**Background**

A drives maker sells to machine builders, mostly through its web catalogue. It needs an industrial servo motor for feed axes, bolted to a metal machine plate and driving a belt pulley or pinion. A returned motor means a stopped machine, so long life counts before price. It is a premium product, but not one that can ignore cost. Volume is 10,000 a year.

**Goals**

- Give 2.5 kW continuously at 2,000 rpm, and 40 Nm in short peaks.
- Turn smoothly at low speed, and be balanced to G2.5 at 2,000 rpm.
- Know its position within one turn at switch-on.
- Bear 1,780 N sideways at the middle of the shaft end, with 300 N along the shaft, for 9,000 hours of basic bearing life at 2,000 rpm.
- Let the fitter turn the cable exit by hand through at least 270 degrees.
- Let the position sensor and the cable connector be replaced while the motor stays bolted to the machine.

**Constraints**

- Mounting: flange 140 mm square, pilot 130 j6 and 3.5 mm high, four 11 mm holes on a 165 mm circle. The M10 screws go in from the motor's side.
- Shaft end: 32 k6, 58 mm long, smooth, with an M12 centre thread. Some customers will add a shaft seal.
- At most 230 mm behind the flange face, and 125 mm from the shaft's axis to the top of the connector.
- At most 13.5 kg, so that one person can fit it.
- The customer's drive supplies three phases at 400 V through a single M23 hybrid cable with 30 A power contacts. It reads a PT1000 and a sine encoder with a serial channel. There is no second supply.
- IP54, in air up to 40 °C.

---

**What the ratings ask for**

At 2,000 rpm, or 209 rad/s, 2.5 kW is 12 Nm. The 40 Nm peak sizes the iron and the current; the 12 Nm sizes the copper and the cooling. The side pull sizes the bearings. The flange, the shaft end and the 30 A contacts are given.

A fan would ease the cooling, but it needs a second supply, so the motor cools through its skin and its flange. The skin is about 0.11 m². At 12 W/m²K and a 60 K rise it sheds about 80 W, and the machine plate must take the rest.

**Twelve wound teeth inside a 140 mm square**

A one-piece stator is stiffer and has fewer parts. Its slots, however, must be wound through their mouths, which are 2.0 mm wide here. A needle that feeds 1.27 mm enamelled wire needs about 3 mm. I therefore split the stator into twelve teeth and wind each in the open with 36 turns, then close the ring. It is 132 mm outside, 84 mm in the bore and 72 mm long.

Four coils in series give 144 turns a phase. With an estimated 1.13 mWb a pole and a winding factor of 0.933, the flux linkage is 0.152 Wb. Torque per ampere is 3/√2 × 5 × 0.152 = 1.6 Nm/A. Continuous current is then 7.5 A; at standstill, without iron loss, I expect 13 Nm at 8.1 A, which the heat run must show. I allow 27 A for the peak: 27 × 1.6 = 43 Nm, which leaves 3 Nm for saturation. With the same turns, a 60 mm stack would need 27 × 72/60 = 32 A, more than the contacts carry.

I estimate a phase at 0.47 ohm cold and 0.70 hot, so the copper loses 3 × 7.5² × 0.70 = 118 W at 12 Nm. The back-EMF at 2,000 rpm is about 195 V between phases, well inside 400 V.

The teeth are stamped from 0.5 mm M400-50A sheet and interlocked. Moulded PPS-GF40 caps and folded PET-based liners insulate them. PET-based strips separate the coils in each slot.

**Ten poles staggered against cogging**

Twelve teeth and ten poles share a cogging period of 360/60 = 6 degrees. The rotor has three packs, each turned 2 degrees from the last, which cancels the main cogging wave. One sheet with three keyways 34 degrees apart gives all three positions on one straight key.

The magnets are glued to flats. At 2,000 rpm a 12.5 g magnet pulls outward with 0.0125 × 0.039 × 209² = 21 N, or 0.05 MPa, which the glue holds easily. Glass tape, 0.3 mm thick, keeps any chip out of the 0.6 mm running gap. An aluminium plate at each end takes the balancing drill.

**Holding the stator when the housing grows**

An aluminium shell carries heat well and keeps the mass down, but it outgrows the iron by 0.0015 mm a kelvin. A shrink fit of 0.09 mm is gone by 60 K above room temperature, so it only centres the stator.

Three 3 mm steel pins through the wall enter a notch in the stator's back. At 40 Nm they carry 40/0.066/3 = 202 N each, or 29 MPa in shear. Filled epoxy then bonds the stator in, carries out the heat and locks into a groove of the bore.

**An extruded shell between two castings**

A cast pot would save a joint. Over 127 mm, however, even 1 degree of draft takes 2.2 mm a side, against a wall of 4 mm. An extrusion in 6063-T6 has a constant section and brings its four screw channels with it. Its corners are cut back to leave a 10.5 mm radius round each mounting screw, enough for a 16 mm M10 head.

Front flange, rear housing and cover have pockets and changing sections, so they are die cast in A380 and machined only on seats, joints and holes. Four M5 x 150 tie screws clamp flange, shell and rear housing. At 74 mm from the axis, 40 Nm asks for 540 N of friction, or about 1.1 kN of preload a screw at a coefficient of 0.12. O-rings on the spigots seal the joints.

**The side pull on two bearings**

The front bearing must pass over the 32 mm shaft end, which rules out the 30 mm bore of a 6206. A 6307 is 80 mm outside. With the hub's 4 mm wall it would need 88 mm, and the potted winding leaves 84. The sealed 6207 fits.

The bearing centres are 119.5 mm apart and the pull acts 49 mm ahead of the front one. The 6207 therefore takes 1,780 × 168.5/119.5 = 2,510 N, and its basic life is (27,000/2,510)³ million turns, or 10,400 hours. Axial load and wave spring don't shorten it: (300 + 130)/2,510 = 0.17, and ISO 281 counts them only above about 0.22. The 6207 is held between shoulders and circlips. A 6205 at the rear takes 730 N and floats under a wave spring, so the shaft can grow.

The shaft is C45, turned and ground. Bending at the 6207 is 1,780 × 49 N mm on 35 mm, or 21 MPa, and the 33 mm circlip groove just ahead of it sees about the same before its notch effect. Even a notch factor of 4 makes that about 80 MPa, where C45 bears about 200 in rotating bending.

**Twelve coils joined in one thin ring**

Hand-laid leads behind the winding would take length and invite mistakes. Instead, a moulded ring 4.4 mm thick holds stamped, tinned copper: six links, three jumpers, a star bar and three phase tabs. Funnels lead the coil ends into the eyes, where they are soldered. Links and jumpers lie in walled channels, with the star bar and tabs above them. The path from phase to phase is at least 5.7 mm, where 400 V asks for 4. The star bar bridges each jumper at 1.6 mm, where 115 V asks for 1.5, and is then potted.

**One cable and a hidden plug**

The bought M23 connector swivels 155 degrees either way on top of the rear housing. Its leads drop into the encoder's room, with slack bowed round the encoder.

If they were soldered to the winding, the rear housing could not come off. So the winding ends in a socket that reaches through a window in the housing's web, and the leads end in a plug. At 14 x 7 mm the plug passes the 16 mm sleeve under the connector. The earth lead is screwed to the housing.

The encoder is a bought singleturn absolute unit. It sits in a cone in the shaft's end, and a spring plate keeps its body from turning.

**Putting it together and opening it again**

1. Wind the teeth, close the ring, solder the connections and test.
2. Pin the shell, shrink it over the stator and pot.
3. Build and balance the rotor, then press on the 6205.
4. Fit the 6207 in the flange and press in the rotor.
5. Guide the stator over the magnets with a jig. Add the rear housing and tie screws.
6. Fit encoder, connector, plugs and cover.

For service, four M4 screws release the cover. With the leads unplugged and folded aside, the encoder comes out after one M4 and two M3 screws. The connector lifts off after its two plugs, the earth screw and four M3 screws.

**Check against the brief**

- 2.5 kW continuous in air at 40 °C: to be tested in a heat run. It depends on the machine plate taking at least 118 - 80 = 38 W plus the iron's loss, so the plate's size must be worked out.
- 40 Nm peak: to be tested; the margin for saturation is small, so the flux at 27 A must be calculated first.
- Smooth running: to be tested; the stagger leaves every third harmonic of the cogging.
- Balance G2.5: to be tested. A 3.8 kg rotor is allowed about 23 g mm at each end, and the plates can correct an estimated 76.
- Position at switch-on: met within one turn.
- Side load and life: met, 10,400 hours against 9,000.
- Cable exit: met, 310 degrees where 270 are asked.
- Replacement on the machine: met. A new encoder must have its offset set again.
- Mounting and shaft end: met, with a 140 mm flange, a pilot of 130 x 3.5 mm, 11 mm holes on 165 mm, and a 32 x 58 mm end with M12. There is a seat for a 35 x 52 x 7 seal.
- Length behind the flange: met, 206.3 mm of 230 to the connector's mouth. Height: met, 109.6 mm of 125.
- Mass: estimated at 12 kg, limit 13.5, to be weighed.
- Supply: met with one cable for power, PT1000 and encoder; the 27 A peak is inside 30 A.
- IP54: to be tested. Without the optional seal, the shaft relies on the bearing's own seals; if they leak, it must become standard.
- Cost: not costed; quotes for 10,000 a year are needed.

Three weak spots stay open. The PT1000 touches only phases U and W, so the drive's current model must guard a stall on V, which the buyer has yet to confirm. A potted stator cannot be rewound; the buyer must say whether exchanging it will do. The tie screws are longer than the standard lists and must be made to order, so a supplier must be secured.

design.py (build123d, millimetres) builds the pieces and their assembly, and ends with product, the parts list, where each made piece names the folder of its shop programs. Its other words: bodies: what moves as one, the first standing still; joins: how the copies of a body hold; joints: a tree, each at 0 in the pose drawn; holds_by: the pair that keeps a setting, or hand, or load; stops: copies that meet at the end of a range; cables: drawn only; order: each copy with the way it comes from, and how far; show: about six seconds of the product at work; stands: false if it is held, hung or bolted down; mounted: what a wall, door or bench holds; part_of: the larger machine; in_place: wound, tied or threaded where it sits; carries: the load of its use; yearly: how many are made in a year; spec: the ratings, loads, sizes and flows of such a product; drives: what moves each axis; tools: tool points with their payload. Part 1 of 3:

FILE: design.py
"""Three-phase synchronous servo motor: 140 mm flange, 205 mm body, one rotatable M23 connector.

Pieces on the motor's axis are drawn with z along the shaft, toward its free end, and y up.
"""
from functools import cache
from math import atan, cos, degrees, hypot, radians, sin, sqrt, tan

from build123d import *


# ---- Outer section, shared by stator housing, rear housing and cover
HALF = 70  # half the frame; also the height of the shaft
TOP_FLAT, TOP_R = 44.3, 5  # half width of the top and bottom flats, and their edge radius
SIDE_FLAT = 28  # half height of the side flats
FLANK = 15  # lean of the flanks of the corner recesses
NOTCH_Y, NOTCH_R = 49.6, 2  # root of the corner recess
LOBE_Y, LOBE_LEAN, LOBE_R = 45, 10, 3  # the lobes that hold the tie screws
WING_R = 2.5  # edges of the side wings of rear housing and cover
TIE_X, TIE_Y, TIE_HOLE, TIE_L = 63, 39, 5.5, 150
TIE_CHANNEL = 6.6  # as extruded: 0.8 of play all round takes the profile's width tolerance and twist
DOWEL_X, DOWEL_Y, DOWEL_D, DOWEL_L = 56.5, 43.3, 3, 8  # one clocks each end housing
DOWEL_DRILL, DOWEL_REAM, DOWEL_SLIP, DOWEL_DEPTH = 2.8, 2.98, 3.2, 5.5  # tight in the stator housing; the spigots centre, so the ends have play
FRONT_DOWEL, REAR_DOWEL = (DOWEL_X, DOWEL_Y), (-DOWEL_X, DOWEL_Y)
STOCK = 0.5  # left on cast faces for machining
DRAFT, CORE_DRAFT, CAST_WALL, FLOOR_R = 1, 2, 3, 0.6

# ---- Front flange: IEC 60072 FF165, form B5
FLANGE_T, FLANGE_R = 18, 12
PILOT_D, PILOT_H = 130, 3.5  # j6
BOLT_CIRCLE, BOLT_HOLE = 165, 11
DISH_D, DISH_Z, FLANGE_WEB_Z = 124, -2.5, -5.5
FACE_POCKET_Z = -14.5  # three pockets in each corner of the mounting face core it out round the screws: (x, y, radius)
FACE_POCKETS = [[(7.5, 67.2, 1.5), (49.8, 67.2, 2), (49.8, 51.5, 3), (46.2, 48, 1.5), (34.3, 59.4, 55)],
                [(67.2, 7.5, 1.5), (67.2, 34, 2), (57.4, 34, 1.5), (62, 25.6, 40)],
                [(67.2, 44, 2), (67.2, 49.8, 2), (51.5, 49.8, 3), (48.2, 46.2, 1.5), (55.4, 37, 1.5), (57.9, 38.6, 2), (58.6, 44, 3)]]
SEAL_COLLAR_D, SEAL_COLLAR_Z = 59, -1.5  # behind the shaft's shoulder, so that a hub seated there turns clear
SEAL_SEAT_D, SEAL_DEPTH, SEAL_STOP_D = 52, 7.3, 48  # takes the optional DIN 3760 ring 35 x 52 x 7 against a shoulder
SEAL_STOP_Z = SEAL_COLLAR_Z - SEAL_DEPTH
FRONT_HUB_D, FRONT_HUB_Z = 80, -34
RIB_T, FLANGE_RIBS, FLANGE_RIB_Z = 3, 8, -17

# ---- Spigots and O-ring grooves
SPIGOT_L, SPIGOT_WALL, SPIGOT_PLAY = 6.5, 3, 0.06
CORD, GROOVE_W, GROOVE_DEPTH, GROOVE_LAND = 1.5, 2, 1.15, 2  # ISO 3601 static radial groove
LEAD_IN = 0.6

# ---- Stator housing
HOUSING_L = 127
STATOR_D, FRONT_BORE_D = 132, 130  # the step between them stops the stator
RELIEF = (2, 0.3)  # width and depth of the undercut at that step
RESIN_LOCK_Z, RESIN_LOCK = -122, 0.8  # a groove as wide as the undercut; the potting fills it and stops the stator at the rear
JOINT_Z = -FLANGE_T - HOUSING_L

# ---- Rear housing, from its joint face
REAR_L, REAR_LOBE_L, REAR_BAND_L = 46.5, 8, 42.5
ARCH_TOP, ARCH_R, ARCH_BLEND, CAST_EDGE = 57, 150, 2.5, 1.2  # the arched top and bottom of the cover's seat; cast edges
LOBE_BLEND = 1.5  # where the screws' seats run into the flanks and wings
REAR_WEB_Z, REAR_FLOOR_Z = -5, -9
REAR_HUB_D, REAR_HUB_Z, REAR_PASS_D = 61, 14, 27
ROOM_D, ROOM_SEAT_L = 94, 7  # the encoder's room
DUCT_SPAN, DUCT_Z, DEEP_DRAFT, WING_POCKET_Z = 35, -39, 1.6, -8  # the cored ducts and pockets
REAR_RIB_Z, REAR_RIBS, BOSS_Z, BOSS_D = -2.5, (-36, 144, 216), -1, 7.5
WINDOW_PLAY = 1.3  # round the winding's socket, where it passes the web into the encoder's room
CORNER_POCKET = [(8.5, 67.4, 1.9), (42.3, 67.4, 2.5), (47.6, 47.2, 2), (35, 59.3, 35)]
BOSS_POCKET, BOSS_POCKET_Z = [(26, 43, 2), (45.5, 43, 2), (33.5, 53, 2), (26, 53, 2)], -34  # under the cover's screws
PAD_Z, PAD_W, PAD_TOP = -21, 28, 70.8  # the connector's seat
LEAD_HOLE_D, LEAD_HOLE_Y = 18, 40  # down through the duct into the encoder's room
SLEEVE_BORE, SLEEVE_D, SLEEVE_L, SLEEVE_SEAT_L = 16, 20, 6, 6.2  # on a shoulder, under the connector; keeps the leads off the hole's edge
EARTH_AT, EARTH_TURN, LUG_T, EARTH_WASHER = (-30, 22), -42, 0.8, (4.3, 9, 0.5)  # the washer is DIN 137, pressed flat
COVER_Z = JOINT_Z - REAR_L

# ---- Rear cover, from its seat
COVER_T, COVER_EDGE = 4, 1.2
COVER_X, COVER_Y, COVER_HOLE = 41.5, 45, 4.5
COVER_SCREW_L, COVER_TAP, COVER_DRILL = 12, 9.2, 10.4  # M4
DOME_R, DOME_H, DOME_WALL = 300, 13.2, 2.5
DOME_CREASE, DOME_END_H = 53, 2  # where the dome starts to fall off, and its height at the sides
BADGE = (50, 10, 0.6)  # the blank field for the maker's name
COVER_SPIGOT_L, COVER_SPIGOT_WALL = 6, 3.5
PRY_X, PRY = 61, (8, 1.8, 1.5)  # two opposite notches in the wings for a blade, which end on the rear housing's rim: wide, deep, high

# ---- Bearings: bore, outside, width, outside of the inner ring
# 1,780 N at mid shaft end puts 2,510 N on the 6207 (C 27 kN). At 2,000 rpm ISO 281 gives 10,400 h basic and, sealed and greased, some 50,000 h modified life.
FRONT_BEARING, FRONT_BEARING_Z = (35, 72, 17, 46.9), -28.5  # 6207, locating
REAR_BEARING, REAR_BEARING_Z = (25, 52, 15, 33.6), -147  # 6205, floating
BEARING_GRIP = 0.01  # k5
BOND_PLAY = 0.02  # the 6207's outer ring is bonded into its H7 seat with retaining compound
SHIM = (56, 71.9, 0.3)  # DIN 988, picked from 0.1 to 0.6 so that the circlip goes in without end play
BORE_CLIP = (75, 2.65, 2.5)  # DIN 472 72 x 2.5: groove diameter, groove width, ring
BORE_CLIP_Z = FRONT_BEARING_Z - SHIM[2] - BORE_CLIP[2]  # the groove's loaded wall
CREEP_GROOVE_Z, CREEP_GROOVE_DEPTH = 4.5, 1.3  # in the rear hub: a greased O-ring, squeezed 13%, keeps the 6205 from creeping and lets it slide
SHAFT_CLIP = (33, 1.6, 1.5)  # DIN 471 35 x 1.5
WAVE = (43, 51.5, 0.5, 4)  # wave spring: bore, outside, strip, waves; 130 N/mm, and 850 MPa as fitted
WAVE_PRESS = 0.2  # drawn so far into the bearing; when free it stands 1 higher than its gap of 3

# ---- Shaft
END_D, END_L, END_CHAMFER = 32, 58, 1  # k6, smooth
CENTRE_THREAD, CENTRE_DEPTH, CENTRE_DRILL = 12, 28, 37  # DIN 332 DS M12
CENTRE_RELIEF = (13, 9.5)  # keeps its thread off the cone: across, deep
CENTRE_CONE, CENTRE_GUARD = (18.1, 60), (19.8, 120)  # its cone and the chamfer that guards it: across at the end face, angle
COLLAR_D, SEAT_D, SEAT_GRIP, NECK_D, NOSE_D, NOSE_Z = 44, 40, 0.06, 31, 20, -155
KEY, KEY_DEPTH, KEY_GRIP = (6, 6, 70), 3.5, 0.02  # DIN 6885 A, in a P9 keyway; it clocks the rotor packs
CONE_D, CONE_L, CONE_TAPER = 9, 9, 3  # the encoder's 1:3 cone
NOSE_TAP, NOSE_DRILL = 19, 22  # M4

# ---- Stator: twelve wound segments, each drawn with its tooth along y
TEETH, SHEET, SHEETS, STACK_FRONT_Z = 12, 0.5, 144, -39.5
STACK_L = SHEET * SHEETS
STACK_REAR_Z = STACK_FRONT_Z - STACK_L
TOOTH_STEP = 360 / TEETH
# The warm housing outgrows the iron by 0.0015 a kelvin, so its grip ends between 53 and 80 C. From there on the potting keeps the segments
# a ring and bonds it to the housing, and three pins in a back notch take the torque: 202 N each at 40 Nm, 29 MPa of shear.
SHRINK_GRIP, STATOR_BORE_D = 0.09, 84
STATOR_PIN_L, STATOR_PINS_Z = 6, (-55, -80, -105)  # dowels through the far wall, under the rating plate; they also clock the stator
TOOTH_W, SHOE_W, SHOE_Y, SHOE_TIP, YOKE_Y = 13, 19.8, 43.5, 1.4, 57
TONGUE_R, TONGUE_TURN, BACK_NOTCH = 62.5, 1.6, (3.04, 2.2)
PEG_R, PEG_HOLE, PEG_D, PEG_L = 61.8, 2.5, 2.3, 6
INTERLOCKS, INTERLOCK_D, INTERLOCK_H = (47.5, 53), 3, 0.25
LINER_T, LINER_OVER, LINER_LEGS = 0.25, 2.5, (10.5, 14.5)  # 2.5 of creepage from wire to iron round each edge
SEPARATOR_OVER = 10  # the phase separator reaches past both ends of the stack, to where the heads have curved apart
CAP_PEG_AT, CAP_PEG_HOLE, CAP_PEG_GRIP, CAP_PEG_L, CAP_FOOT = (4, 58), 2, 0.06, 4, 2.4  # two pegs hold each cap on its tooth for winding
SADDLE_H, SADDLE_R, CAP_WALL, CAP_SILL, CAP_TAPER = 8.8, 6.4, 1.3, 3.75, 16
CAP_INNER, CAP_OUTER, CAP_GAP = (19, 17.4), (25, 20.7), 15.6  # flanges (wide, high) and the gap for the lead
WIRE_D, ENAMEL, WIRE_PITCH, LAYERS = 1.2, 0.035, 1.3, (10, 10, 8, 8)  # 36 turns of IEC 60317 enamelled wire
HEAD_START, HEAD_RISE = 2.3, 0.75  # where the heads begin, and the lift at each change of layer
START_H, START_BEND, FINISH_H, LEAD_BEND = 9.3, 5.5, 19.4, 2
START_TIP, FINISH_TIP = 26.7, 24.2  # the stripped ends
START_R, FINISH_R = 57.8, 46.5  # circles on which the coil ends stand
RETAINER = (60.1, 63.5, 2.5)  # inner radius, outer radius, thickness

# ---- Connection ring and its copper strips. Links and jumpers lie 2 below its face in walled channels, star bar and tabs on that face
# behind barriers. From phase to phase the way over a wall is 5.7 or more, where IEC 60664-1 asks 4 for 400 V; the star bar bridges
# each jumper at 1.6, where it asks 1.5 for their 115 V. The potting then fills and covers all.
TRAY_R, TRAY_T, TRAY_LIP = (33, 65), 4.4, (60.3, 62, 2)
SHELF_R, SHELF_T = 43.5, 2.4  # its inner part is cored out from below
TRAY_LUG, TRAY_LUGS = (5.4, 2.4, 4), range(15, 360, 120)  # they enter between the end caps and clock it
RING_TURN = 60  # brings the socket beside the encoder
FUNNEL = (4, 1.4, 1.2)  # leads each coil end to its eye: mouth, throat, depth
STRIP_T, STRIP_W, STRIP_PLAY, CHANNEL, STRIP_SEAT = 0.8, 2, 0.1, 2.8, 0.4
EYE_D, EYE_HOLE = 3.4, 1.6
STAR_TRACK, INNER_TRACK, OUTER_TRACK = 36.5, 52, 62.2
JUMPER_TURNS = (66, 84)  # angles between which a jumper changes track
BARRIER, BARRIER_OVER = (59.8, 60.9, 2), 4  # inner and outer radius, height; degrees past the bare copper
BARREL_R, BARREL_L, BARREL_BORE, BARREL_CURL = 49.5, 5, 1.6, 290  # the tab's crimp barrel for 1.5 mm2
PHASE_LEAD_D, SENSOR_LEAD_D, PHASE_LEAD_H = 2.8, 1, 1.9
GUIDE_D, GUIDE_H, GUIDES_AT = 1.8, 3.4, (37, 78, -37, -78)  # pairs of pegs that hold the two long leads until they are potted
SOCKET_R, SOCKET, SOCKET_PEG_X, SOCKET_PEG_D = 38.3, (16.4, 9.4, 21.4), 5, 2
WINDING_PLUG, PLUG_IN_SOCKET, POLE_PITCH = (14, 7, 16), 8, 4.5  # it passes the connector's sleeve
SENSOR_D, SENSOR_L, SENSOR_OUT = 4, 26, 2  # in the slot between a U and a W coil, 2 proud of the stack
SENSOR_HOLE_R, SENSOR_HOLE_D = 47, 3.4  # its leads pass the ring between two links
TRAY_Z = STACK_REAR_Z - CAP_OUTER[1]
TRAY_TOP_Z = TRAY_Z - TRAY_T
POTTING_COVER, POTTING_GAP, POTTING_BORE_R = 5, 1, 32.3  # over the ring; to the spigots; round the rear hub

# ---- Rotor
POLES, ROWS, STAGGER = 10, 3, 2
ROW_L = STACK_L / ROWS
ROTOR_FLAT, ROTOR_RIB, STACKING_HOLES = 36.6, 1, (5, 28, 5)  # holes: count, radius, diameter
COUNTER_HOLE_D = 6.6  # the two holes opposite the keyways are larger, and balance the keyways that the key leaves empty
PACK_TURN = 360 / POLES - STAGGER  # each pack goes on the key with the next of its three keyways
KEYWAY_PLAY, KEYWAY_TOP = 0.06, 22.8
ROTOR_INTERLOCK_D = 2.5  # midway between the holes, so that a pack's last pegs stand free in the holes of the next
MAGNET_W, MAGNET_T, MAGNET_EDGE, MAGNET_GAP = 20, 4.5, 1.6, 0.1
MAGNET_L = 23.4  # the packs are stacked to height, 24 within 0.25
BANDAGE_T = 0.3  # leaves 0.6 of air
PLATE_D, PLATE_T, PLATE_RECESS = 79, 4.5, (61, 0.4)  # the recess clears the pegs, and the rim presses the sheets
PLATE_GRIP = 0.1  # shrunk on; at the top of its H6 bore it still grips at 190 C

# ---- Encoder, from the floor of its room
ENCODER_D, ENCODER_FRONT, ENCODER_SPLIT, ENCODER_REAR = 48, -3, -22, -32
ENCODER_SHAFT_D, ENCODER_SHAFT_Z, ENCODER_SCREW_L = 12, -22, 30
MOUNT_X, MOUNT_T = 35, 0.4  # the spring plate's screws
PLUG, PLUG_Z, PLUG_GRIP = (12, 10, 5), -27, 0.04
PLUG_END = ENCODER_D / 2 - 6 + PLUG[1]  # from the axis to where the lead leaves the plug
ENCODER_TURN = 180  # its socket faces away from the connector, so that the lead has half a turn of slack for the swivel
ENCODER_LEAD_D, ENCODER_LEAD_BEND = 3.5, 12.5
ENCODER_Z = JOINT_Z + REAR_FLOOR_Z

# ---- Connector, from the middle of its seat: z up, mouth toward -x
BASE_T, BASE_HOLES, BASE_SEAT_H, COLLAR_OD, COLLAR_H = 5.3, 22.6, 4, 25, 10.5
BASE_TAP, BASE_DRILL = 6.8, 7.6  # M3
SWIVEL_D, ELBOW_BORE, SWIVEL = 21.5, 18, 155
ELBOW_Z, LID_Z, ELBOW_TOP, MOUTH_Z = 10.7, 36.5, 38.8, 25.7
ELBOW_REAR, ELBOW_HALF, ELBOW_R = -24.5, 13, 14
LID_SCREW, LUG_AT = (4.6, 10), 68
FLUTE_X, FLUTE_R, FLUTE_DEPTH = 7.2, 1.2, 0.9  # an upright flute on each side, beside the lid's screw
LID_RIB = (-22.5, -9, 4)  # runs on level where the lid falls off toward the mouth: from, to, wide
MOUTH_END, MOUTH_D, THREAD_D, THREAD_FROM, THREAD_TURNS = -40.3, 20.8, 23, -35, 6  # M23 x 1
INSERT_D, INSERT_FROM, INSERT_TO = 17.5, -30, -19
POWER_PINS = [(0, 5.8), (-5, 3), (5, 3), (-5.6, -2.2)]  # U, V, W, earth: across, up
SENSOR_PINS = [(6.4, -1), (5.4, -3.8)]
DATA_AT, DATA_D = (0, -3.6), 6  # the screened insert with the encoder's eight contacts

RATING_PLATE, RATING_Z = (70, 40, 0.2), -80

UP, DOWN = (Align.CENTER, Align.CENTER, Align.MIN), (Align.CENTER, Align.CENTER, Align.MAX)


def polar(r, angle):
    """A point at an angle from the top, turning as Rot(0, 0, angle) does."""
    return -r * sin(radians(angle)), r * cos(radians(angle))


def turned(point, angle):
    c, s = cos(radians(angle)), sin(radians(angle))
    return point[0] * c - point[1] * s, point[0] * s + point[1] * c


def four(x, y):
    return [(x, y), (-x, y), (-x, -y), (x, -y)]


def outline(corners):
    """A flat face through corners (x, y) or (x, y, radius)."""
    area = sum(a[0] * b[1] - b[0] * a[1] for a, b in zip(corners, [*corners[1:], corners[0]]))
    with BuildSketch() as flat:
        Polygon(*[c[:2] for c in corners[::1 if area > 0 else -1]], align=None)
        for x, y, *radius in corners:
            if radius and radius[0]:
                fillet(flat.vertices().sort_by_distance((x, y, 0))[0], radius[0])
    return flat.sketch


def section(corners):
    """A half section (radius, z), to be revolved about z."""
    return Plane.XZ * outline(corners)


def at(z, sketch):
    return Plane.XY.offset(z) * sketch


def lean(length, angle):
    return length * tan(radians(angle))


def mirrored(quarter):
    """All corners of a shape that is symmetric both ways, from those of its first quarter."""
    half = [*quarter, *[(x, -y, r) for x, y, r in quarter[::-1]]]
    return [*half, *[(-x, y, r) for x, y, r in half[::-1]]]


def flank_x(y):
    return TOP_FLAT + lean(HALF - y, FLANK)


BODY = mirrored([(TOP_FLAT, HALF, TOP_R), (flank_x(NOTCH_Y), NOTCH_Y, NOTCH_R),
                 (HALF - lean(LOBE_Y - SIDE_FLAT, LOBE_LEAN), LOBE_Y, LOBE_R), (HALF, SIDE_FLAT, 0)])
CROSS = mirrored([(TOP_FLAT, HALF, TOP_R), (flank_x(SIDE_FLAT), SIDE_FLAT, NOTCH_R), (HALF, SIDE_FLAT, WING_R)])


def groove_at(length):
    """How far the O-ring's groove starts from the joint face, on a spigot of that length."""
    return length - GROOVE_LAND - GROOVE_W


def spigot_cut(d, z, length, way, reach):
    """What the lathe takes off round a spigot that rises from z: joint face, seat, O-ring groove and lead-in."""
    r, root = (d - SPIGOT_PLAY) / 2, d / 2 - GROOVE_DEPTH
    groove = groove_at(length)
    steps = [(reach, 0), (r, 0), (r, groove), (root, groove), (root, groove + GROOVE_W), (r, groove + GROOVE_W),
             (r, length - LEAD_IN), (r - LEAD_IN, length), (r - 8, length), (r - 8, length + 1), (reach, length + 1)]
    return section([(x, z + way * h) for x, h in steps])


def ring(bore, outside, width):
    with BuildPart() as plain:
        Cylinder(outside / 2, width, align=UP)
        Hole(bore / 2)
    return plain.part


def drilled(d, depth, tap=0, tap_depth=0):
    """A blind hole that goes down from z = 0 and ends in the drill's point; a thread is plain."""
    mouth = [(tap / 2, 0), (tap / 2, -tap_depth), (d / 2, -tap_depth)] if tap else [(d / 2, 0)]
    with BuildPart() as hole:
        revolve(section([(0, 0), *mouth, (d / 2, -depth), (0, -depth - lean(d / 2, 20))]), Axis.Z)
    return hole.part


def sunk(sketch, z, floor, draft):
    """The core of a cast pocket: a sketch at z, extruded down to floor with draft, and rounded there."""
    with BuildPart() as block:
        extrude([-face for face in at(z, sketch).faces()], amount=z - floor, taper=draft)
        fillet([edge for face in block.faces().group_by(Axis.Z)[0] for edge in face.edges()], FLOOR_R)
    return block.part


def pockets(corners, z, floor, draft):
    """The same pocket in all four quarters."""
    return [sunk(outline([(sx * x, sy * y, r) for x, y, r in corners]), z, floor, draft) for sx, sy in four(1, 1)]


def sectors(span):
    """Two opposite sectors that reach span degrees to each side of the y axis."""
    x, y = polar(2 * HALF, span)
    return [outline([(0, 0), (x, side * y), (-x, side * y)]) for side in (1, -1)]


def ribs(count, inner, outer, top, floor, turn=0):
    """Radial ribs with draft that stand on a floor."""
    way = 1 if top > floor else -1
    with BuildPart() as star:
        with BuildSketch(Plane.XY.offset(floor - way)):
            with PolarLocations((inner + outer) / 2, count, turn):
                Rectangle(outer - inner, RIB_T + 1)
        extrude(amount=abs(top - floor) + 1, dir=(0, 0, way), taper=CORE_DRAFT)
    return star.part


# ================================================================ housings

@cache
def flange_casting():
    bore, back, tip = FRONT_BEARING[1] / 2, -FLANGE_T - STOCK, -FLANGE_T - SPIGOT_L - STOCK
    shoulder, inside = FRONT_BEARING_Z + FRONT_BEARING[2], FRONT_BORE_D / 2 - SPIGOT_WALL
    with BuildPart() as casting:
        with BuildSketch(Plane.XY.offset(1 - FLANGE_T)) as square:
            RectangleRounded(2 * HALF, 2 * HALF, FLANGE_R)
        extrude(amount=FLANGE_T - 1 + STOCK, taper=DRAFT)
        fillet(casting.faces().sort_by(Axis.Z)[-1].edges(), 1.5)
        extrude(at(1 - FLANGE_T, square.sketch_local), amount=1 + STOCK, dir=(0, 0, -1), taper=30)
        # pilot, spigot and hub
        revolve(section([(0, PILOT_H + STOCK), (PILOT_D / 2 + 0.4, PILOT_H + STOCK), (PILOT_D / 2 + 0.7, 0),
                         (FRONT_BORE_D / 2 + 0.7, back + 1), (FRONT_BORE_D / 2 + 0.3, tip), (inside, tip), (inside, FRONT_HUB_Z - STOCK),
                         (0, FRONT_HUB_Z - STOCK)]), Axis.Z)
        # dish in the pilot with the seal's collar, and the cored bores
        revolve(section([(0, 5), (DISH_D / 2 + 1, 5), (DISH_D / 2, DISH_Z, 1), (SEAL_COLLAR_D / 2 + 1, DISH_Z, 1),
                         (SEAL_COLLAR_D / 2, SEAL_COLLAR_Z, 0.8), (SEAL_SEAT_D / 2 - 0.25, SEAL_COLLAR_Z, 0.5), (SEAL_SEAT_D / 2 - 0.7, SEAL_STOP_Z + STOCK, 0.6),
                         (SEAL_STOP_D / 2 - 0.4, SEAL_STOP_Z + STOCK), (SEAL_STOP_D / 2 - 0.7, shoulder + STOCK), (bore - 1.1, shoulder + STOCK, 1), (bore - 0.3, FRONT_HUB_Z - 1), (0, FRONT_HUB_Z - 1)]),
                Axis.Z, mode=Mode.SUBTRACT)
        # room for the winding head, with ribs from hub to rim
        depth = FLANGE_WEB_Z - FRONT_HUB_Z + 1
        revolve(section([(FRONT_HUB_D / 2, FRONT_HUB_Z - 1), (FRONT_HUB_D / 2 + lean(depth, CORE_DRAFT), FLANGE_WEB_Z, 2),
                         (inside + 0.5 - lean(depth, DEEP_DRAFT), FLANGE_WEB_Z, 1), (inside + 0.5, FRONT_HUB_Z - 1)]), Axis.Z, mode=Mode.SUBTRACT)
        add(ribs(FLANGE_RIBS, FRONT_HUB_D / 2 - 1, inside + 2, FLANGE_RIB_Z, FLANGE_WEB_Z))
        for pocket in FACE_POCKETS:
            add(pockets(pocket, STOCK, FACE_POCKET_Z, 2.5), mode=Mode.SUBTRACT)
        # screw holes are cored, and drilled to size
        with Locations(*[(x, y, -FLANGE_T / 2) for x, y in four(TIE_X, TIE_Y)]):
            Cone(1.9, 1.3, FLANGE_T + 2, mode=Mode.SUBTRACT)
        with Locations((0, 0, -FLANGE_T / 2)), PolarLocations(BOLT_CIRCLE / 2, 4, 45):
            Cone(BOLT_HOLE / 2 - 0.3, BOLT_HOLE / 2 - 1.05, FLANGE_T + 2, mode=Mode.SUBTRACT)
    return casting.part


def make_front_flange():
    bore, seat, shoulder = (FRONT_BEARING[1] + BOND_PLAY) / 2, SEAL_SEAT_D / 2, FRONT_BEARING_Z + FRONT_BEARING[2]
    stop, groove = SEAL_STOP_D / 2, BORE_CLIP_Z + BORE_CLIP[1]
    with BuildPart() as flange:
        add(flange_casting())
        revolve(section([(100, 0), (PILOT_D / 2, 0), (PILOT_D / 2, PILOT_H - LEAD_IN), (PILOT_D / 2 - LEAD_IN, PILOT_H),
                         (50, PILOT_H), (50, 6), (100, 6)]), Axis.Z, mode=Mode.SUBTRACT)
        revolve(spigot_cut(FRONT_BORE_D, -FLANGE_T, SPIGOT_L, -1, 100), Axis.Z, mode=Mode.SUBTRACT)
        # seal seat with its stop, a relief that clears the inner ring, the 6207's H7 seat and its DIN 472 groove
        revolve(section([(0, SEAL_COLLAR_Z), (seat + LEAD_IN, SEAL_COLLAR_Z), (seat, SEAL_COLLAR_Z - LEAD_IN), (seat, SEAL_STOP_Z), (stop, SEAL_STOP_Z),
                         (stop, shoulder + 1), (bore - 4, shoulder + 1), (bore - 4, shoulder), (bore, shoulder),
                         (bore, groove), (BORE_CLIP[0] / 2, groove), (BORE_CLIP[0] / 2, BORE_CLIP_Z),
                         (bore, BORE_CLIP_Z), (bore, FRONT_HUB_Z + LEAD_IN), (bore + LEAD_IN, FRONT_HUB_Z),
                         (45, FRONT_HUB_Z), (45, FRONT_HUB_Z - 2), (0, FRONT_HUB_Z - 2)]), Axis.Z, mode=Mode.SUBTRACT)
        with PolarLocations(BOLT_CIRCLE / 2, 4, 45):
            Hole(BOLT_HOLE / 2)
        with Locations(*four(TIE_X, TIE_Y)):
            Hole(5 / 2)  # M5
        with Locations(Location((*FRONT_DOWEL, -FLANGE_T), (180, 0, 0))):
            add(drilled(DOWEL_SLIP, DOWEL_DEPTH), mode=Mode.SUBTRACT)
    return flange.part


def make_stator_housing():
    """z = 0 is the end at the flange."""
    step = STACK_FRONT_Z + FLANGE_T
    with BuildPart() as housing:
        extrude(outline(BODY), amount=-HOUSING_L)
        revolve(section([(0, 0), (FRONT_BORE_D / 2 + LEAD_IN, 0), (FRONT_BORE_D / 2, -2 * LEAD_IN), (FRONT_BORE_D / 2, step),
                         (STATOR_D / 2 + RELIEF[1], step), (STATOR_D / 2 + RELIEF[1], step - RELIEF[0]), (STATOR_D / 2, step - RELIEF[0]),
                         (STATOR_D / 2, 2 * LEAD_IN - HOUSING_L), (STATOR_D / 2 + LEAD_IN, -HOUSING_L), (0, -HOUSING_L)]), Axis.Z, mode=Mode.SUBTRACT)
        with Locations((0, 0, RESIN_LOCK_Z + FLANGE_T)):
            Cylinder(STATOR_D / 2 + RESIN_LOCK, RELIEF[0], align=DOWN, mode=Mode.SUBTRACT)
        with Locations(*four(TIE_X, TIE_Y)):
            Hole(TIE_CHANNEL / 2)
        with Locations(*[Location((HALF, 0, z + FLANGE_T), (0, 90, 0)) for z in STATOR_PINS_Z]):
            Hole(DOWEL_REAM / 2, STATOR_PIN_L)
        with Locations(Location((*FRONT_DOWEL, 0)), Location((*REAR_DOWEL, -HOUSING_L), (180, 0, 0))):
            add(drilled(DOWEL_DRILL, DOWEL_DEPTH, DOWEL_REAM, DOWEL_DEPTH - 1), mode=Mode.SUBTRACT)
    return housing.part


@cache
def cover_outline(inset=0):
    """The rear housing's end, arched at top and bottom."""
    with BuildSketch() as face:
        add(outline(CROSS))
        for side in (1, -1):
            with Locations((0, side * (ARCH_TOP + lean(REAR_L, DRAFT) - ARCH_R))):
                Circle(ARCH_R, mode=Mode.INTERSECT)
        fillet([v for v in face.vertices() if abs(v.Y) > COVER_Y], NOTCH_R)
        if inset:
            offset(amount=-inset)
    return face.sketch


def drafted_block(corners, length):
    with BuildPart() as block:
        extrude(outline(corners), amount=length, dir=(0, 0, -1), taper=DRAFT)
        fillet(block.faces().sort_by(Axis.Z)[0].edges(), CAST_EDGE)
    return block.part


def arch_blends():
    """The hollow blends between the arches and the ends of the top and bottom bands."""
    centre, z = ARCH_TOP - ARCH_R, -REAR_BAND_L
    r = ARCH_R + lean(REAR_L - REAR_BAND_L, DRAFT)
    with BuildPart() as blend:
        revolve(Pos(0, centre) * section([(r - 1, z + 1), (r + ARCH_BLEND + 0.1, z + 1), (r + ARCH_BLEND + 0.1, z), (r - 0.02, z, ARCH_BLEND),
                                          (r - 0.1, z - ARCH_BLEND - 0.1), (r - 1, z - ARCH_BLEND - 0.1)]), Axis((0, centre, 0), (0, 0, 1)), 180)
        with Locations((0, 0, z)):
            Box(2 * (flank_x(ARCH_TOP) - 2.5), 2 * HALF, 10, mode=Mode.INTERSECT)
    return [blend.part, blend.part.rotate(Axis.Z, 180)]


def lobe_blends():
    """The hollow blends at the feet of flanks and wings, on the seats of the tie screws."""
    inset, z = lean(REAR_LOBE_L, DRAFT), -REAR_LOBE_L
    cove = outline([(-1, z + 1), (LOBE_BLEND + 0.1, z + 1), (LOBE_BLEND + 0.1, z + 0.02), (-0.02, z + 0.02, LOBE_BLEND), (-0.1, z - LOBE_BLEND - 0.1), (-1, z - LOBE_BLEND - 0.1)])
    root = Vector(flank_x(SIDE_FLAT) - inset, SIDE_FLAT - inset)
    flank = (Vector(flank_x(LOBE_Y) - inset, LOBE_Y - inset) - root).normalized()
    with BuildPart() as blend:
        extrude(Plane(root, x_dir=(flank.Y, -flank.X, 0), z_dir=-flank) * cove, amount=NOTCH_Y - SIDE_FLAT - NOTCH_R, dir=flank)
        extrude(Plane(root, x_dir=(0, 1, 0), z_dir=(1, 0, 0)) * cove, amount=HALF - WING_R - root.X, dir=(1, 0, 0))
        mirror(about=Plane.YZ)
        mirror(about=Plane.XZ)
    return blend.part.solids()


@cache
def rear_front_core():
    """What the die's front half forms in the rear housing: the room behind the winding, two ducts, four corner pockets, the bearing bore and the socket's window."""
    inside, bore, top = STATOR_D / 2 - SPIGOT_WALL, REAR_BEARING[1] / 2, REAR_HUB_Z + 2
    depth = top - REAR_WEB_Z
    with BuildPart() as core:
        revolve(section([(REAR_HUB_D / 2, top), (REAR_HUB_D / 2 + lean(depth, CORE_DRAFT), REAR_WEB_Z, 1.5),
                         (inside + 0.8 - lean(depth, CORE_DRAFT), REAR_WEB_Z, 1), (inside + 0.8, top)]), Axis.Z)
        with BuildSketch(mode=Mode.PRIVATE) as ducts:
            Circle(inside + 0.1)
            Circle(ROOM_D / 2 + CAST_WALL - 1.5, mode=Mode.SUBTRACT)
            add(sectors(DUCT_SPAN), mode=Mode.INTERSECT)
            fillet(ducts.vertices(), 2.5)
        add(sunk(ducts.sketch, REAR_WEB_Z + 2, DUCT_Z, DEEP_DRAFT))
        add(pockets(BOSS_POCKET, REAR_WEB_Z + 2, BOSS_POCKET_Z, DEEP_DRAFT))
        add([ribs(1, REAR_HUB_D / 2 - 1, inside + 2, REAR_RIB_Z, REAR_WEB_Z, turn) for turn in REAR_RIBS], mode=Mode.SUBTRACT)
        with BuildSketch(Plane.XY.offset(REAR_FLOOR_Z - STOCK - 1)):
            with Locations(polar(SOCKET_R, -RING_TURN)):
                RectangleRounded(SOCKET[0] + 2 * WINDOW_PLAY, SOCKET[1] + 2 * WINDOW_PLAY, 4, rotation=-RING_TURN)
        extrude(amount=REAR_WEB_Z - REAR_FLOOR_Z + 3, taper=-3)
        with Locations(*[(x, y, REAR_WEB_Z - 1) for x, y in (EARTH_AT, (MOUNT_X, 0), (-MOUNT_X, 0))]):
            Cone(BOSS_D / 2 + 0.3, BOSS_D / 2, BOSS_Z - REAR_WEB_Z + 1, align=UP, mode=Mode.SUBTRACT)
        revolve(section([(0, top), (bore - 0.25, top), (bore - 1.05, REAR_WEB_Z + STOCK, 1), (REAR_PASS_D / 2 - 0.3, REAR_WEB_Z + STOCK),
                         (REAR_PASS_D / 2 - 0.7, REAR_FLOOR_Z - STOCK), (0, REAR_FLOOR_Z - STOCK)]), Axis.Z)
        add(pockets(CORNER_POCKET, STOCK, DUCT_Z, DEEP_DRAFT))
    return core.part


def lead_core():
    """The slide's pin, which cores the way from the connector's pad into the duct."""
    with BuildPart() as pin:
        with Locations(Plane((0, PAD_TOP + 1, PAD_Z), z_dir=(0, -1, 0))):
            Cone(SLEEVE_D / 2 - 0.3, SLEEVE_D / 2 - 0.75, SLEEVE_SEAT_L + 1 - STOCK, align=UP)
            Cone(LEAD_HOLE_D / 2 - 0.1, LEAD_HOLE_D / 2 - 0.95, 14, align=UP)
    return pin.part


@cache
def rear_casting():
    end, tip = -REAR_L - STOCK, SPIGOT_L + STOCK
    with BuildPart() as casting:
        extrude(cover_outline(), amount=-end, dir=(0, 0, -1), taper=DRAFT)
        add([drafted_block(CROSS, REAR_BAND_L), drafted_block(BODY, REAR_LOBE_L), *arch_blends(), *lobe_blends()])
        extrude(outline(BODY), amount=STOCK)
        # spigot and hub
        revolve(section([(0, 0), (STATOR_D / 2 + 0.7, 0), (STATOR_D / 2 + 0.3, tip), (STATOR_D / 2 - 10, tip),
                         (STATOR_D / 2 - 10, REAR_HUB_Z + STOCK), (0, REAR_HUB_Z + STOCK)]), Axis.Z)
        # connector pad
        with BuildSketch(Plane.XZ.offset(3 - HALF)):
            with Locations((0, PAD_Z)):
                RectangleRounded(PAD_W + 0.4, PAD_W + 0.4, 3)
        extrude(amount=PAD_TOP + STOCK + 3 - HALF, dir=(0, 1, 0), taper=3)
        add([rear_front_core(), lead_core()], mode=Mode.SUBTRACT)
        # the encoder's room, and a pocket in each wing that the cover hides
        floor = REAR_FLOOR_Z - STOCK
        revolve(section([(0, floor), (ROOM_D / 2 - 0.3 - lean(floor - end, CORE_DRAFT), floor, 2), (ROOM_D / 2 - 0.3, end), (0, end)]), Axis.Z, mode=Mode.SUBTRACT)
        with BuildSketch(mode=Mode.PRIVATE) as wings:
            inset = CAST_WALL + 0.5
            add(outline(mirrored([(flank_x(COVER_Y - 4) - inset, COVER_Y - 4, 0), (flank_x(SIDE_FLAT - inset) - inset, SIDE_FLAT - inset, 0), (HALF - inset, SIDE_FLAT - inset, 0)])))
            Circle(ROOM_D / 2 + CAST_WALL - 0.5, mode=Mode.SUBTRACT)
            fillet(wings.vertices(), 2)
        add(sunk(wings.sketch, -end, -WING_POCKET_Z, DEEP_DRAFT).rotate(Axis.X, 180), mode=Mode.SUBTRACT)
        with Locations(*[(x, y, end) for x, y in four(COVER_X, COVER_Y)]):
            Cone(1.55, 1.25, 9, align=UP, mode=Mode.SUBTRACT)
    return casting.part


def make_rear_housing():
    """z = 0 is the joint face."""
    bore, room = REAR_BEARING[1] / 2, ROOM_D / 2
    with BuildPart() as housing:
        add(rear_casting())
        revolve(spigot_cut(STATOR_D, 0, SPIGOT_L, 1, 100), Axis.Z, mode=Mode.SUBTRACT)
        # H7 seat in which the 6205 floats
        revolve(section([(0, REAR_FLOOR_Z - 1), (REAR_PASS_D / 2, REAR_FLOOR_Z - 1), (REAR_PASS_D / 2, REAR_WEB_Z), (bore, REAR_WEB_Z),
                         (bore, REAR_HUB_Z - LEAD_IN), (bore + LEAD_IN, REAR_HUB_Z),
                         (40, REAR_HUB_Z), (40, REAR_HUB_Z + 2), (0, REAR_HUB_Z + 2)]), Axis.Z, mode=Mode.SUBTRACT)
        with Locations((0, 0, CREEP_GROOVE_Z)):
            Cylinder(bore + CREEP_GROOVE_DEPTH, GROOVE_W, align=UP, mode=Mode.SUBTRACT)
        # the encoder's floor, and the cover's face and seat
        revolve(section([(0, REAR_FLOOR_Z), (room - 4, REAR_FLOOR_Z), (room - 4, ROOM_SEAT_L - REAR_L), (room, ROOM_SEAT_L - REAR_L),
                         (room, 2 * LEAD_IN - REAR_L), (room + LEAD_IN, -REAR_L), (100, -REAR_L), (100, -REAR_L - 2), (0, -REAR_L - 2)]), Axis.Z, mode=Mode.SUBTRACT)
        with Locations(*[(x, y, 0) for x, y in four(TIE_X, TIE_Y)]):
            Hole(TIE_HOLE / 2, REAR_LOBE_L + 0.1)
        with Locations(REAR_DOWEL):
            add(drilled(DOWEL_SLIP, DOWEL_DEPTH), mode=Mode.SUBTRACT)
        with Locations(*[Location((x, y, -REAR_L), (180, 0, 0)) for x, y in four(COVER_X, COVER_Y)]):
            add(drilled(3.3, COVER_DRILL, 4, COVER_TAP), mode=Mode.SUBTRACT)
        with Locations((MOUNT_X, 0, REAR_WEB_Z), (-MOUNT_X, 0, REAR_WEB_Z)):
            Hole(3 / 2, 7)
        with Locations((*EARTH_AT, REAR_WEB_Z)):
            Hole(4 / 2, 7)
        # connector seat, the way for the leads, and four M3 threads
        seat = Plane((0, PAD_TOP, PAD_Z), x_dir=(1, 0, 0), z_dir=(0, 1, 0))
        with Locations(seat):
            Box(PAD_W + 4, PAD_W + 4, 2, align=(Align.CENTER, Align.CENTER, Align.MIN), mode=Mode.SUBTRACT)
            CounterBoreHole(LEAD_HOLE_D / 2, SLEEVE_D / 2, SLEEVE_SEAT_L, PAD_TOP - LEAD_HOLE_Y)
            with Locations(*four(BASE_HOLES / 2, BASE_HOLES / 2)):
                add(drilled(2.5, BASE_DRILL, 3, BASE_TAP), mode=Mode.SUBTRACT)
    return housing.part


def dome(height):
    """The ball of which the cover's dome is a part."""
    with BuildPart() as ball:
        with BuildSketch(Plane.XZ):
            with BuildLine():
                rim = (100, DOME_R - height - sqrt(DOME_R ** 2 - 100 ** 2))
                RadiusArc((0, -height), rim, -DOME_R)
                Polyline(rim, (100, 20), (0, 20), (0, -height))
            make_face()
        revolve(axis=Axis.Z)
    return ball.part


@cache
def cover_core():
    """The cover's hollows: inside the spigot, under the dome, in each wing, and the two notches."""
    inset, hollow = lean(REAR_L, DRAFT), ROOM_D / 2 - COVER_SPIGOT_WALL
    with BuildPart() as core:
        with BuildSketch(Plane.XY.offset(DOME_WALL - COVER_T + 1)) as mouth:
            Circle(hollow - 1.35)
            Rectangle(2 * HALF, 2 * (SIDE_FLAT - inset - DOME_WALL - 0.3), mode=Mode.INTERSECT)
            fillet(mouth.vertices(), 3)
        extrude(amount=DOME_H, dir=(0, 0, -1), taper=4)
        add(dome(DOME_H - DOME_WALL), mode=Mode.INTERSECT)
        revolve(section([(0, COVER_SPIGOT_L), (hollow, COVER_SPIGOT_L), (hollow - 0.5, DOME_WALL - COVER_T, 0.8), (0, DOME_WALL - COVER_T)]), Axis.Z)
        with BuildSketch(mode=Mode.PRIVATE) as wings:
            Rectangle(2 * (HALF - inset - 8), 2 * (SIDE_FLAT - inset - PRY[1] - CAST_WALL + 0.5))
            Circle(ROOM_D / 2 + 1.5, mode=Mode.SUBTRACT)
            fillet(wings.vertices(), 2)
        add(sunk(wings.sketch, STOCK, -3, 6))
        with BuildSketch(mode=Mode.PRIVATE) as notches:
            with Locations(*[(side * PRY_X, side * (SIDE_FLAT - inset)) for side in (1, -1)]):
                RectangleRounded(PRY[0], 2 * PRY[1], 1.5)
        add(sunk(notches.sketch, STOCK, -PRY[2], 6))
    return core.part


@cache
def cover_casting():
    inset, tip = lean(REAR_L, DRAFT), COVER_SPIGOT_L
    side, crease = HALF - inset, DOME_R - DOME_H - sqrt(DOME_R ** 2 - DOME_CREASE ** 2)
    fall = (-DOME_END_H - crease) / (side - DOME_CREASE)
    roof = [(side + 5, -DOME_END_H + 5 * fall), (DOME_CREASE - 15, crease - 15 * fall)]
    with BuildPart() as band:
        with BuildSketch():
            RectangleRounded(2 * side, 2 * (SIDE_FLAT - inset), WING_R - inset)
        extrude(amount=DOME_H + 1, dir=(0, 0, -1), taper=CORE_DRAFT)
        add(dome(DOME_H), mode=Mode.INTERSECT)
        extrude(Plane.XZ * outline([(side + 5, 1), *roof, *[(-x, z) for x, z in roof[::-1]], (-side - 5, 1)]), amount=HALF, both=True, mode=Mode.INTERSECT)
        crown = [f for f in band.faces() if f.geom_type == GeomType.SPHERE or -0.99 < f.normal_at().Z < -0.5]
        fillet([e for e in band.edges() if sum(e in f.edges() for f in crown) == 1], COVER_EDGE)
    with BuildPart() as badge:
        with BuildSketch(Plane.XY.offset(DOME_WALL - DOME_H)):
            RectangleRounded(*BADGE[:2], 1.5)
        extrude(amount=DOME_WALL + 1, dir=(0, 0, -1), taper=5)
        add(dome(DOME_H + BADGE[2]), mode=Mode.INTERSECT)
    with BuildPart() as casting:
        with BuildSketch():
            add(cover_outline(inset))
            Rectangle(2 * (flank_x(SIDE_FLAT) + 5), 2 * HALF, mode=Mode.INTERSECT)
        extrude(amount=COVER_T, dir=(0, 0, -1), taper=CORE_DRAFT)
        fillet(casting.faces().sort_by(Axis.Z)[0].edges(), COVER_EDGE)
        add([band.part, badge.part])
        extrude(cover_outline(inset), amount=STOCK, dir=(0, 0, 1))
        revolve(section([(0, 0), (ROOM_D / 2 + 0.6, 0), (ROOM_D / 2 + 0.3, tip), (0, tip)]), Axis.Z)
        add(cover_core(), mode=Mode.SUBTRACT)
    return casting.part


def make_rear_cover():
    """z = 0 is its seat."""
    with BuildPart() as cover:
        add(cover_casting())
        revolve(spigot_cut(ROOM_D, 0, COVER_SPIGOT_L, 1, 100), Axis.Z, mode=Mode.SUBTRACT)
        with Locations(*four(COVER_X, COVER_Y)):
            Hole(COVER_HOLE / 2)
    return cover.part


# ================================================================ rotor

ROTOR_FRONT_Z, ROTOR_REAR_Z = STACK_FRONT_Z + PLATE_T, STACK_REAR_Z - PLATE_T
CLIP_Z = FRONT_BEARING_Z + FRONT_BEARING[2]
CLIP_GROOVE_Z = CLIP_Z + SHAFT_CLIP[2] - SHAFT_CLIP[1]  # the ring lies on the groove's outer wall
KEY_Z, KEY_Y = STACK_REAR_Z + STACK_L / 2, SEAT_D / 2 - KEY_DEPTH
# The shaft's steps from its free end back: diameter, z where it ends
SHAFT_STEPS = [(END_D + BEARING_GRIP, 0), (FRONT_BEARING[0] + BEARING_GRIP, FRONT_BEARING_Z), (COLLAR_D, ROTOR_FRONT_Z),
               (SEAT_D + SEAT_GRIP, ROTOR_REAR_Z - 1), (NECK_D, REAR_BEARING_Z + REAR_BEARING[2]),
               (REAR_BEARING[0] + BEARING_GRIP, REAR_BEARING_Z - 1), (NOSE_D, NOSE_Z)]


def shaft_profile():
    """Corners (radius, z) of the shaft's outside, from its free end back."""
    corners, z = [], END_L
    for d, end in SHAFT_STEPS:
        r, lead = d / 2, END_CHAMFER if z == END_L else LEAD_IN
        if d != COLLAR_D and z >= FRONT_BEARING_Z:
            corners += [(r - lead, z), (r, z - lead), (r, end)]
        elif d != COLLAR_D:
            corners += [(r, z), (r, end + lead), (r - lead, end)]
        else:
            corners += [(r - 0.3, z), (r, z - 0.3), (r, end + 0.3), (r - 0.3, end)]
        z = end
    return corners


def cone_depth(d, angle):
    """From a countersink's mouth to its point."""
    return d / 2 / tan(radians(angle / 2))


def make_shaft():
    """z = 0 is the shoulder of the shaft end, level with the flange face."""
    with BuildPart() as shaft:
        revolve(section([(0, END_L), *shaft_profile(), (0, NOSE_Z)]), Axis.Z)
        with Locations((0, 0, CLIP_GROOVE_Z)):
            add(ring(SHAFT_CLIP[0], COLLAR_D, SHAFT_CLIP[1]), mode=Mode.SUBTRACT)
        with BuildSketch(Plane((0, KEY_Y, KEY_Z), x_dir=(0, 0, 1), z_dir=(0, 1, 0))):
            SlotOverall(KEY[2], KEY[0] - KEY_GRIP)
        extrude(amount=KEY[1], mode=Mode.SUBTRACT)
        with Locations((0, 0, END_L)):
            add(drilled(10.2, CENTRE_DRILL, CENTRE_THREAD, CENTRE_DEPTH), mode=Mode.SUBTRACT)
            add(drilled(*CENTRE_RELIEF), mode=Mode.SUBTRACT)
            for d, angle in (CENTRE_CONE, CENTRE_GUARD):
                Cone(0, d / 2, cone_depth(d, angle), align=DOWN, mode=Mode.SUBTRACT)
        with Locations(Location((0, 0, NOSE_Z), (180, 0, 0))):
            add(drilled(3.3, NOSE_DRILL, 4, NOSE_TAP), mode=Mode.SUBTRACT)
        small = (CONE_D - CONE_L / CONE_TAPER) / 2
        revolve(section([(0, NOSE_Z), (CONE_D / 2, NOSE_Z), (small, NOSE_Z + CONE_L), (small, NOSE_Z + CONE_L + 1), (0, NOSE_Z + CONE_L + 1)]), Axis.Z, mode=Mode.SUBTRACT)
    return shaft.part


def rotor_outline():
    """Ten flats for the magnets, with a rib between each two."""
    side, corners = MAGNET_W / 2 + MAGNET_GAP, []
    for k in range(POLES):
        for x, y in ((side, ROTOR_FLAT + ROTOR_RIB), (side, ROTOR_FLAT), (-side, ROTOR_FLAT), (-side, ROTOR_FLAT + ROTOR_RIB)):
            corners.append((*turned((x, y), k * 360 / POLES), 0.25))
    return corners


def rotor_bore():
    """The bore with its three keyways."""
    with BuildSketch() as bore:
        Circle(SEAT_D / 2)
        with Locations(*[Rot(0, 0, turn) * Pos(0, KEYWAY_TOP / 2) for turn in (-PACK_TURN, 0, PACK_TURN)]):
            Rectangle(KEY[0] + KEYWAY_PLAY, KEYWAY_TOP)
        fillet(bore.vertices(), SHEET / 2)
    return bore.sketch


def rotor_holes():
    """Place and diameter of each stacking hole."""
    count, radius, d = STACKING_HOLES
    places = [polar(radius, k * 360 / count) for k in range(count)]
    return [((x, y), COUNTER_HOLE_D if y < 0 else d) for x, y in places]


def rotor_interlocks():
    count, radius, _ = STACKING_HOLES
    return [polar(radius, (k + 0.5) * 360 / count) for k in range(count)]


def make_rotor_lamination():
    with BuildPart() as sheet:
        extrude(outline(rotor_outline()), amount=SHEET)
        extrude(rotor_bore(), amount=SHEET, both=True, mode=Mode.SUBTRACT)
        for place, d in rotor_holes():
            with Locations(place):
                Hole(d / 2)
        # half-sheared interlocks: each peg enters the pit of the next sheet
        with Locations(*[(x, y, SHEET) for x, y in rotor_interlocks()]):
            Cylinder(ROTOR_INTERLOCK_D / 2, INTERLOCK_H, align=UP)
        with Locations(*rotor_interlocks()):
            Cylinder(ROTOR_INTERLOCK_D / 2, INTERLOCK_H, align=UP, mode=Mode.SUBTRACT)
    return sheet.part


PLATE_BORE = SEAT_D + SEAT_GRIP - PLATE_GRIP


def make_balancing_plate():
    """z = 0 lies on the sheets."""
    with BuildPart() as plate:
        add(ring(PLATE_BORE, PLATE_D, PLATE_T))
        Cylinder(PLATE_RECESS[0] / 2, PLATE_RECESS[1], align=UP, mode=Mode.SUBTRACT)
        rims = plate.edges().filter_by(GeomType.CIRCLE).group_by(SortBy.RADIUS)
        chamfer(rims[0] + rims[-1], 0.5)
    return plate.part

def make_magnet():
    """Loaf-shaped, drawn where it lies on its flat."""
    with BuildPart() as magnet:
        with BuildSketch():
            with BuildLine():
                x, edge = MAGNET_W / 2, ROTOR_FLAT + MAGNET_EDGE
                Polyline((-x, edge), (-x, ROTOR_FLAT), (x, ROTOR_FLAT), (x, edge))
                ThreePointArc((x, edge), (0, ROTOR_FLAT + MAGNET_T), (-x, edge))
            make_face()
        extrude(amount=MAGNET_L)
        chamfer(magnet.edges().filter_by(Axis.Z).group_by(Axis.Y)[0], 0.2)
    return magnet.part


def make_bandage():
    d = 2 * (ROTOR_FLAT + MAGNET_T)
    return ring(d, d + 2 * BANDAGE_T, STACK_L)


# ================================================================ stator

CAP_PEGS = [(side * CAP_PEG_AT[0], CAP_PEG_AT[1]) for side in (1, -1)]
COIL_HALF = TOOTH_W / 2 + LINER_T + (len(LAYERS) - 0.5) * WIRE_PITCH + WIRE_D / 2 + ENAMEL  # from the tooth's middle to the outside of its coil
COIL_TOP = YOKE_Y - LINER_T
SEPARATOR_W = LAYERS[-1] * WIRE_PITCH


def segment_face():
    """One tooth with its share of the yoke: a tongue on one side, a groove on the other, a notch in its back."""
    half, back, tip = TOOTH_STEP / 2, (STATOR_D + SHRINK_GRIP) / 2, SHOE_W / 2
    root, bore_y = YOKE_Y / cos(radians(half)), sqrt((STATOR_BORE_D / 2) ** 2 - tip ** 2)
    (notch, deep), edge = (BACK_NOTCH[0] / 2, BACK_NOTCH[1]), sqrt(back ** 2 - (BACK_NOTCH[0] / 2) ** 2)
    tooth = [(TOOTH_W / 2, YOKE_Y), (TOOTH_W / 2, SHOE_Y), (tip - 1.2, SHOE_Y), (tip, bore_y + SHOE_TIP), (tip, bore_y)]
    right = [polar(back, -half), polar(TONGUE_R, -half - TONGUE_TURN), polar(root, -half), *tooth]
    left = [*[(-x, y) for x, y in tooth[::-1]], polar(root, half), polar(TONGUE_R, half - TONGUE_TURN), polar(back, half)]
    with BuildSketch() as face:
        with BuildLine():
            Polyline(*right)
            RadiusArc(right[-1], left[0], -STATOR_BORE_D / 2)
            Polyline(*left)
            RadiusArc(left[-1], (-notch, edge), back)
            Polyline((-notch, edge), (-notch, back - deep), (notch, back - deep), (notch, edge))
            RadiusArc((notch, edge), right[0], back)
        make_face()
        fillet([v for v in face.vertices() if abs(abs(v.X) - TOOTH_W / 2) < 0.01], 2 * LINER_T)
        fillet([v for v in face.vertices() if abs(v.Y - back + deep) < 0.01], 0.25)
    return face.sketch


def make_stator_lamination():
    with BuildPart() as sheet:
        extrude(segment_face(), amount=SHEET, dir=(0, 0, 1))
        with Locations((0, PEG_R)):
            Hole(PEG_HOLE / 2)
        with Locations(*CAP_PEGS):
            Hole(CAP_PEG_HOLE / 2)
        # half-sheared interlocks: each peg enters the pit of the next sheet
        with Locations(*[(0, y, SHEET) for y in INTERLOCKS]):
            Cylinder(INTERLOCK_D / 2, INTERLOCK_H, align=UP)
        with Locations(*[(0, y, 0) for y in INTERLOCKS]):
            Cylinder(INTERLOCK_D / 2, INTERLOCK_H, align=UP, mode=Mode.SUBTRACT)
    return sheet.part


def make_slot_liner():
    """A folded, self-adhesive channel on the tooth's +x flank; z = 0 is the middle of the stack."""
    x, t = TOOTH_W / 2, LINER_T
    with BuildPart() as liner:
        extrude(outline([(LINER_LEGS[0], SHOE_Y), (x, SHOE_Y, 2 * t), (x, YOKE_Y, 2 * t), (LINER_LEGS[1], YOKE_Y), (LINER_LEGS[1], YOKE_Y - t),
                         (x + t, YOKE_Y - t, t), (x + t, SHOE_Y + t, t), (LINER_LEGS[0], SHOE_Y + t)]), amount=STACK_L / 2 + LINER_OVER, both=True)
    return liner.part


def make_phase_separator():
    """A self-adhesive strip that covers one flank of a wound coil, so that one lies between the two coils of each slot."""
    with BuildPart() as separator:
        with BuildSketch():
            RectangleRounded(SEPARATOR_W, STACK_L + 2 * SEPARATOR_OVER, 1)
        extrude(amount=LINER_T)
    return separator.part


SEPARATOR_PLACE = Location(Plane((COIL_HALF, COIL_TOP - SEPARATOR_W / 2, STACK_L / 2), x_dir=(0, 1, 0), z_dir=(1, 0, 0)))


def make_end_cap():
    """z = 0 lies on the end of the tooth."""
    prong = (CAP_OUTER[0] - CAP_GAP) / 2
    with BuildPart() as cap:
        extrude(Plane.XZ.offset(0.5 - SHOE_Y) * outline([(TOOTH_W / 2, 0), (TOOTH_W / 2, SADDLE_H, SADDLE_R), (-TOOTH_W / 2, SADDLE_H, SADDLE_R), (-TOOTH_W / 2, 0)]),
                amount=YOKE_Y - SHOE_Y + 1, dir=(0, 1, 0))
        with BuildSketch(), Locations((0, SHOE_Y - CAP_WALL / 2)):
            Rectangle(CAP_INNER[0], CAP_WALL)
        extrude(amount=CAP_INNER[1], taper=0.6)
        with BuildSketch(), Locations((0, YOKE_Y + CAP_WALL / 2)):
            Rectangle(CAP_GAP + 1, CAP_WALL)
        extrude(amount=CAP_SILL, taper=0.6)
        with BuildSketch(), Locations(*[(side * (CAP_GAP + prong) / 2, YOKE_Y + CAP_WALL / 2) for side in (1, -1)]):
            Rectangle(prong, CAP_WALL)
        extrude(amount=CAP_OUTER[1], taper=0.6)
        with BuildSketch(), Locations((0, (SHOE_Y + YOKE_Y) / 2)):
            Rectangle(TOOTH_W - 2 * CAP_WALL - 1, YOKE_Y - SHOE_Y - 1)
        extrude(amount=SADDLE_H - CAP_WALL - 0.5, taper=CAP_TAPER, mode=Mode.SUBTRACT)
        # foot with the two pegs
        with BuildSketch(), Locations((0, YOKE_Y + (CAP_FOOT + 0.5) / 2)):
            Rectangle(TOOTH_W - 1, CAP_FOOT - 0.5)
        extrude(amount=CAP_WALL, taper=0.6)
        with Locations(*CAP_PEGS):
            Cylinder((CAP_PEG_HOLE + CAP_PEG_GRIP) / 2, CAP_PEG_L, align=DOWN)
        chamfer(cap.edges().group_by(Axis.Z)[0], 0.4)
    return cap.part


def bent_wire(corners):
    """A wire's way through corners (x, y, z, bend radius)."""
    points = [Vector(c[:3]) for c in corners]
    with BuildLine() as way:
        last = points[0]
        for before, corner, after, (*_, radius) in zip(points, points[1:], points[2:], corners[1:]):
            into, out = (corner - before).normalized(), (after - corner).normalized()
            reach = lean(radius, into.get_angle(out) / 2)
            Line(last, corner - into * reach)
            last = corner + out * reach
            TangentArc(corner - into * reach, last, tangent=into)
        Line(last, points[-1])
    return way.edges()


def coil_way():
    """Four layers of turns with half-round heads; z = 0 is the rear end of the tooth, where the turns cross over."""
    y, flank, front = YOKE_Y - LINER_T - WIRE_PITCH / 2, TOOTH_W / 2 + LINER_T + WIRE_PITCH / 2, STACK_L + HEAD_START
    with BuildLine() as way:
        add(bent_wire([(0, START_R, -START_TIP, 0), (0, START_R, -START_H, LEAD_BEND), (-flank, y, -START_H, START_BEND), (-flank, y, front, 0)]))
        for layer, turns in enumerate(LAYERS):
            x = flank + layer * WIRE_PITCH
            for turn in range(turns):
                TangentArc((-x, y, front), (x, y, front), tangent=(0, 0, 1))
                climbs = turn == turns - 1
                if climbs and layer == len(LAYERS) - 1:
                    break
                rear = -HEAD_START - (2 * layer + climbs) * HEAD_RISE
                onward = (-x - WIRE_PITCH, y) if climbs else (-x, y + WIRE_PITCH * (1 if layer % 2 else -1))
                Line((x, y, front), (x, y, rear))
                TangentArc((x, y, rear), (*onward, rear), tangent=(0, 0, -1))
                Line((*onward, rear), (*onward, front))
                y = onward[1]
        add(bent_wire([(x, y, front, 0), (x, y, -FINISH_H, LEAD_BEND), (0, FINISH_R, -FINISH_H, LEAD_BEND), (0, FINISH_R, -FINISH_TIP, 0)]))
    return way.wire()


def make_coil():
    with BuildPart() as coil:
        with BuildSketch(Plane((0, START_R, -START_TIP), z_dir=(0, 0, 1))):
            Circle(WIRE_D / 2 + ENAMEL)
        sweep(path=coil_way())
    return coil.part


def make_retaining_ring():
    """z = 0 lies on the yoke; the pegs point to -z."""
    inner, outer, t = RETAINER
    with BuildPart() as retainer:
        revolve(section([(inner, 0), (outer, 0), (outer - 0.05, t, 0.5), (inner + 0.05, t, 0.5)]), Axis.Z)
        with PolarLocations(PEG_R, TEETH):
            Cone(PEG_D / 2 - 0.1, PEG_D / 2, PEG_L, align=DOWN)
    return retainer.part


# The twelve coils lie +U -U -V +V +W -W -U +U +V -V -W +W. A link joins the finishes of each pair, a jumper the starts of two
# opposite pairs; the phase tabs sit on starts 0, 4 and 8 and the star bar on starts 2, 6 and 10.
LINK_AT, JUMPER_AT, TAB_AT = range(0, 360, 60), range(30, 360, 120), range(0, 360, 120)
STAR_EYES = range(60, 360, 120)
STAR_SPOKES = [a - TOOTH_STEP / 2 for a in STAR_EYES]  # between the links


def strip(runs, eyes, grow=0):
    """A flat conductor along runs of (radius, angle): arcs where the radius stays, straights where it changes; eyes: (radius, angle)."""
    w = STRIP_W / 2 + grow
    with BuildSketch() as flat:
        for run in runs:
            for (r0, a0), (r1, a1) in zip(run, run[1:]):
                start, end = Vector(polar(r0, a0)), Vector(polar(r1, a1))
                if r0 == r1:
                    SlotArc(Edge.make_three_point_arc(start, polar(r0, (a0 + a1) / 2), end), 2 * w)
                else:
                    SlotCenterPoint((start + end) / 2, end, 2 * w)
        with Locations(*[polar(*eye) for eye in eyes]):
            Circle(EYE_D / 2 + grow)
    return flat.sketch


LINK = ([[(FINISH_R, 0), (FINISH_R, TOOTH_STEP)]], [(FINISH_R, a) for a in (0, TOOTH_STEP)])
JUMPER = ([[(START_R, 0), (INNER_TRACK, 0), (INNER_TRACK, JUMPER_TURNS[0]), (OUTER_TRACK, JUMPER_TURNS[1]), (OUTER_TRACK, 180), (START_R, 180)]],
          [(START_R, a) for a in (0, 180)])
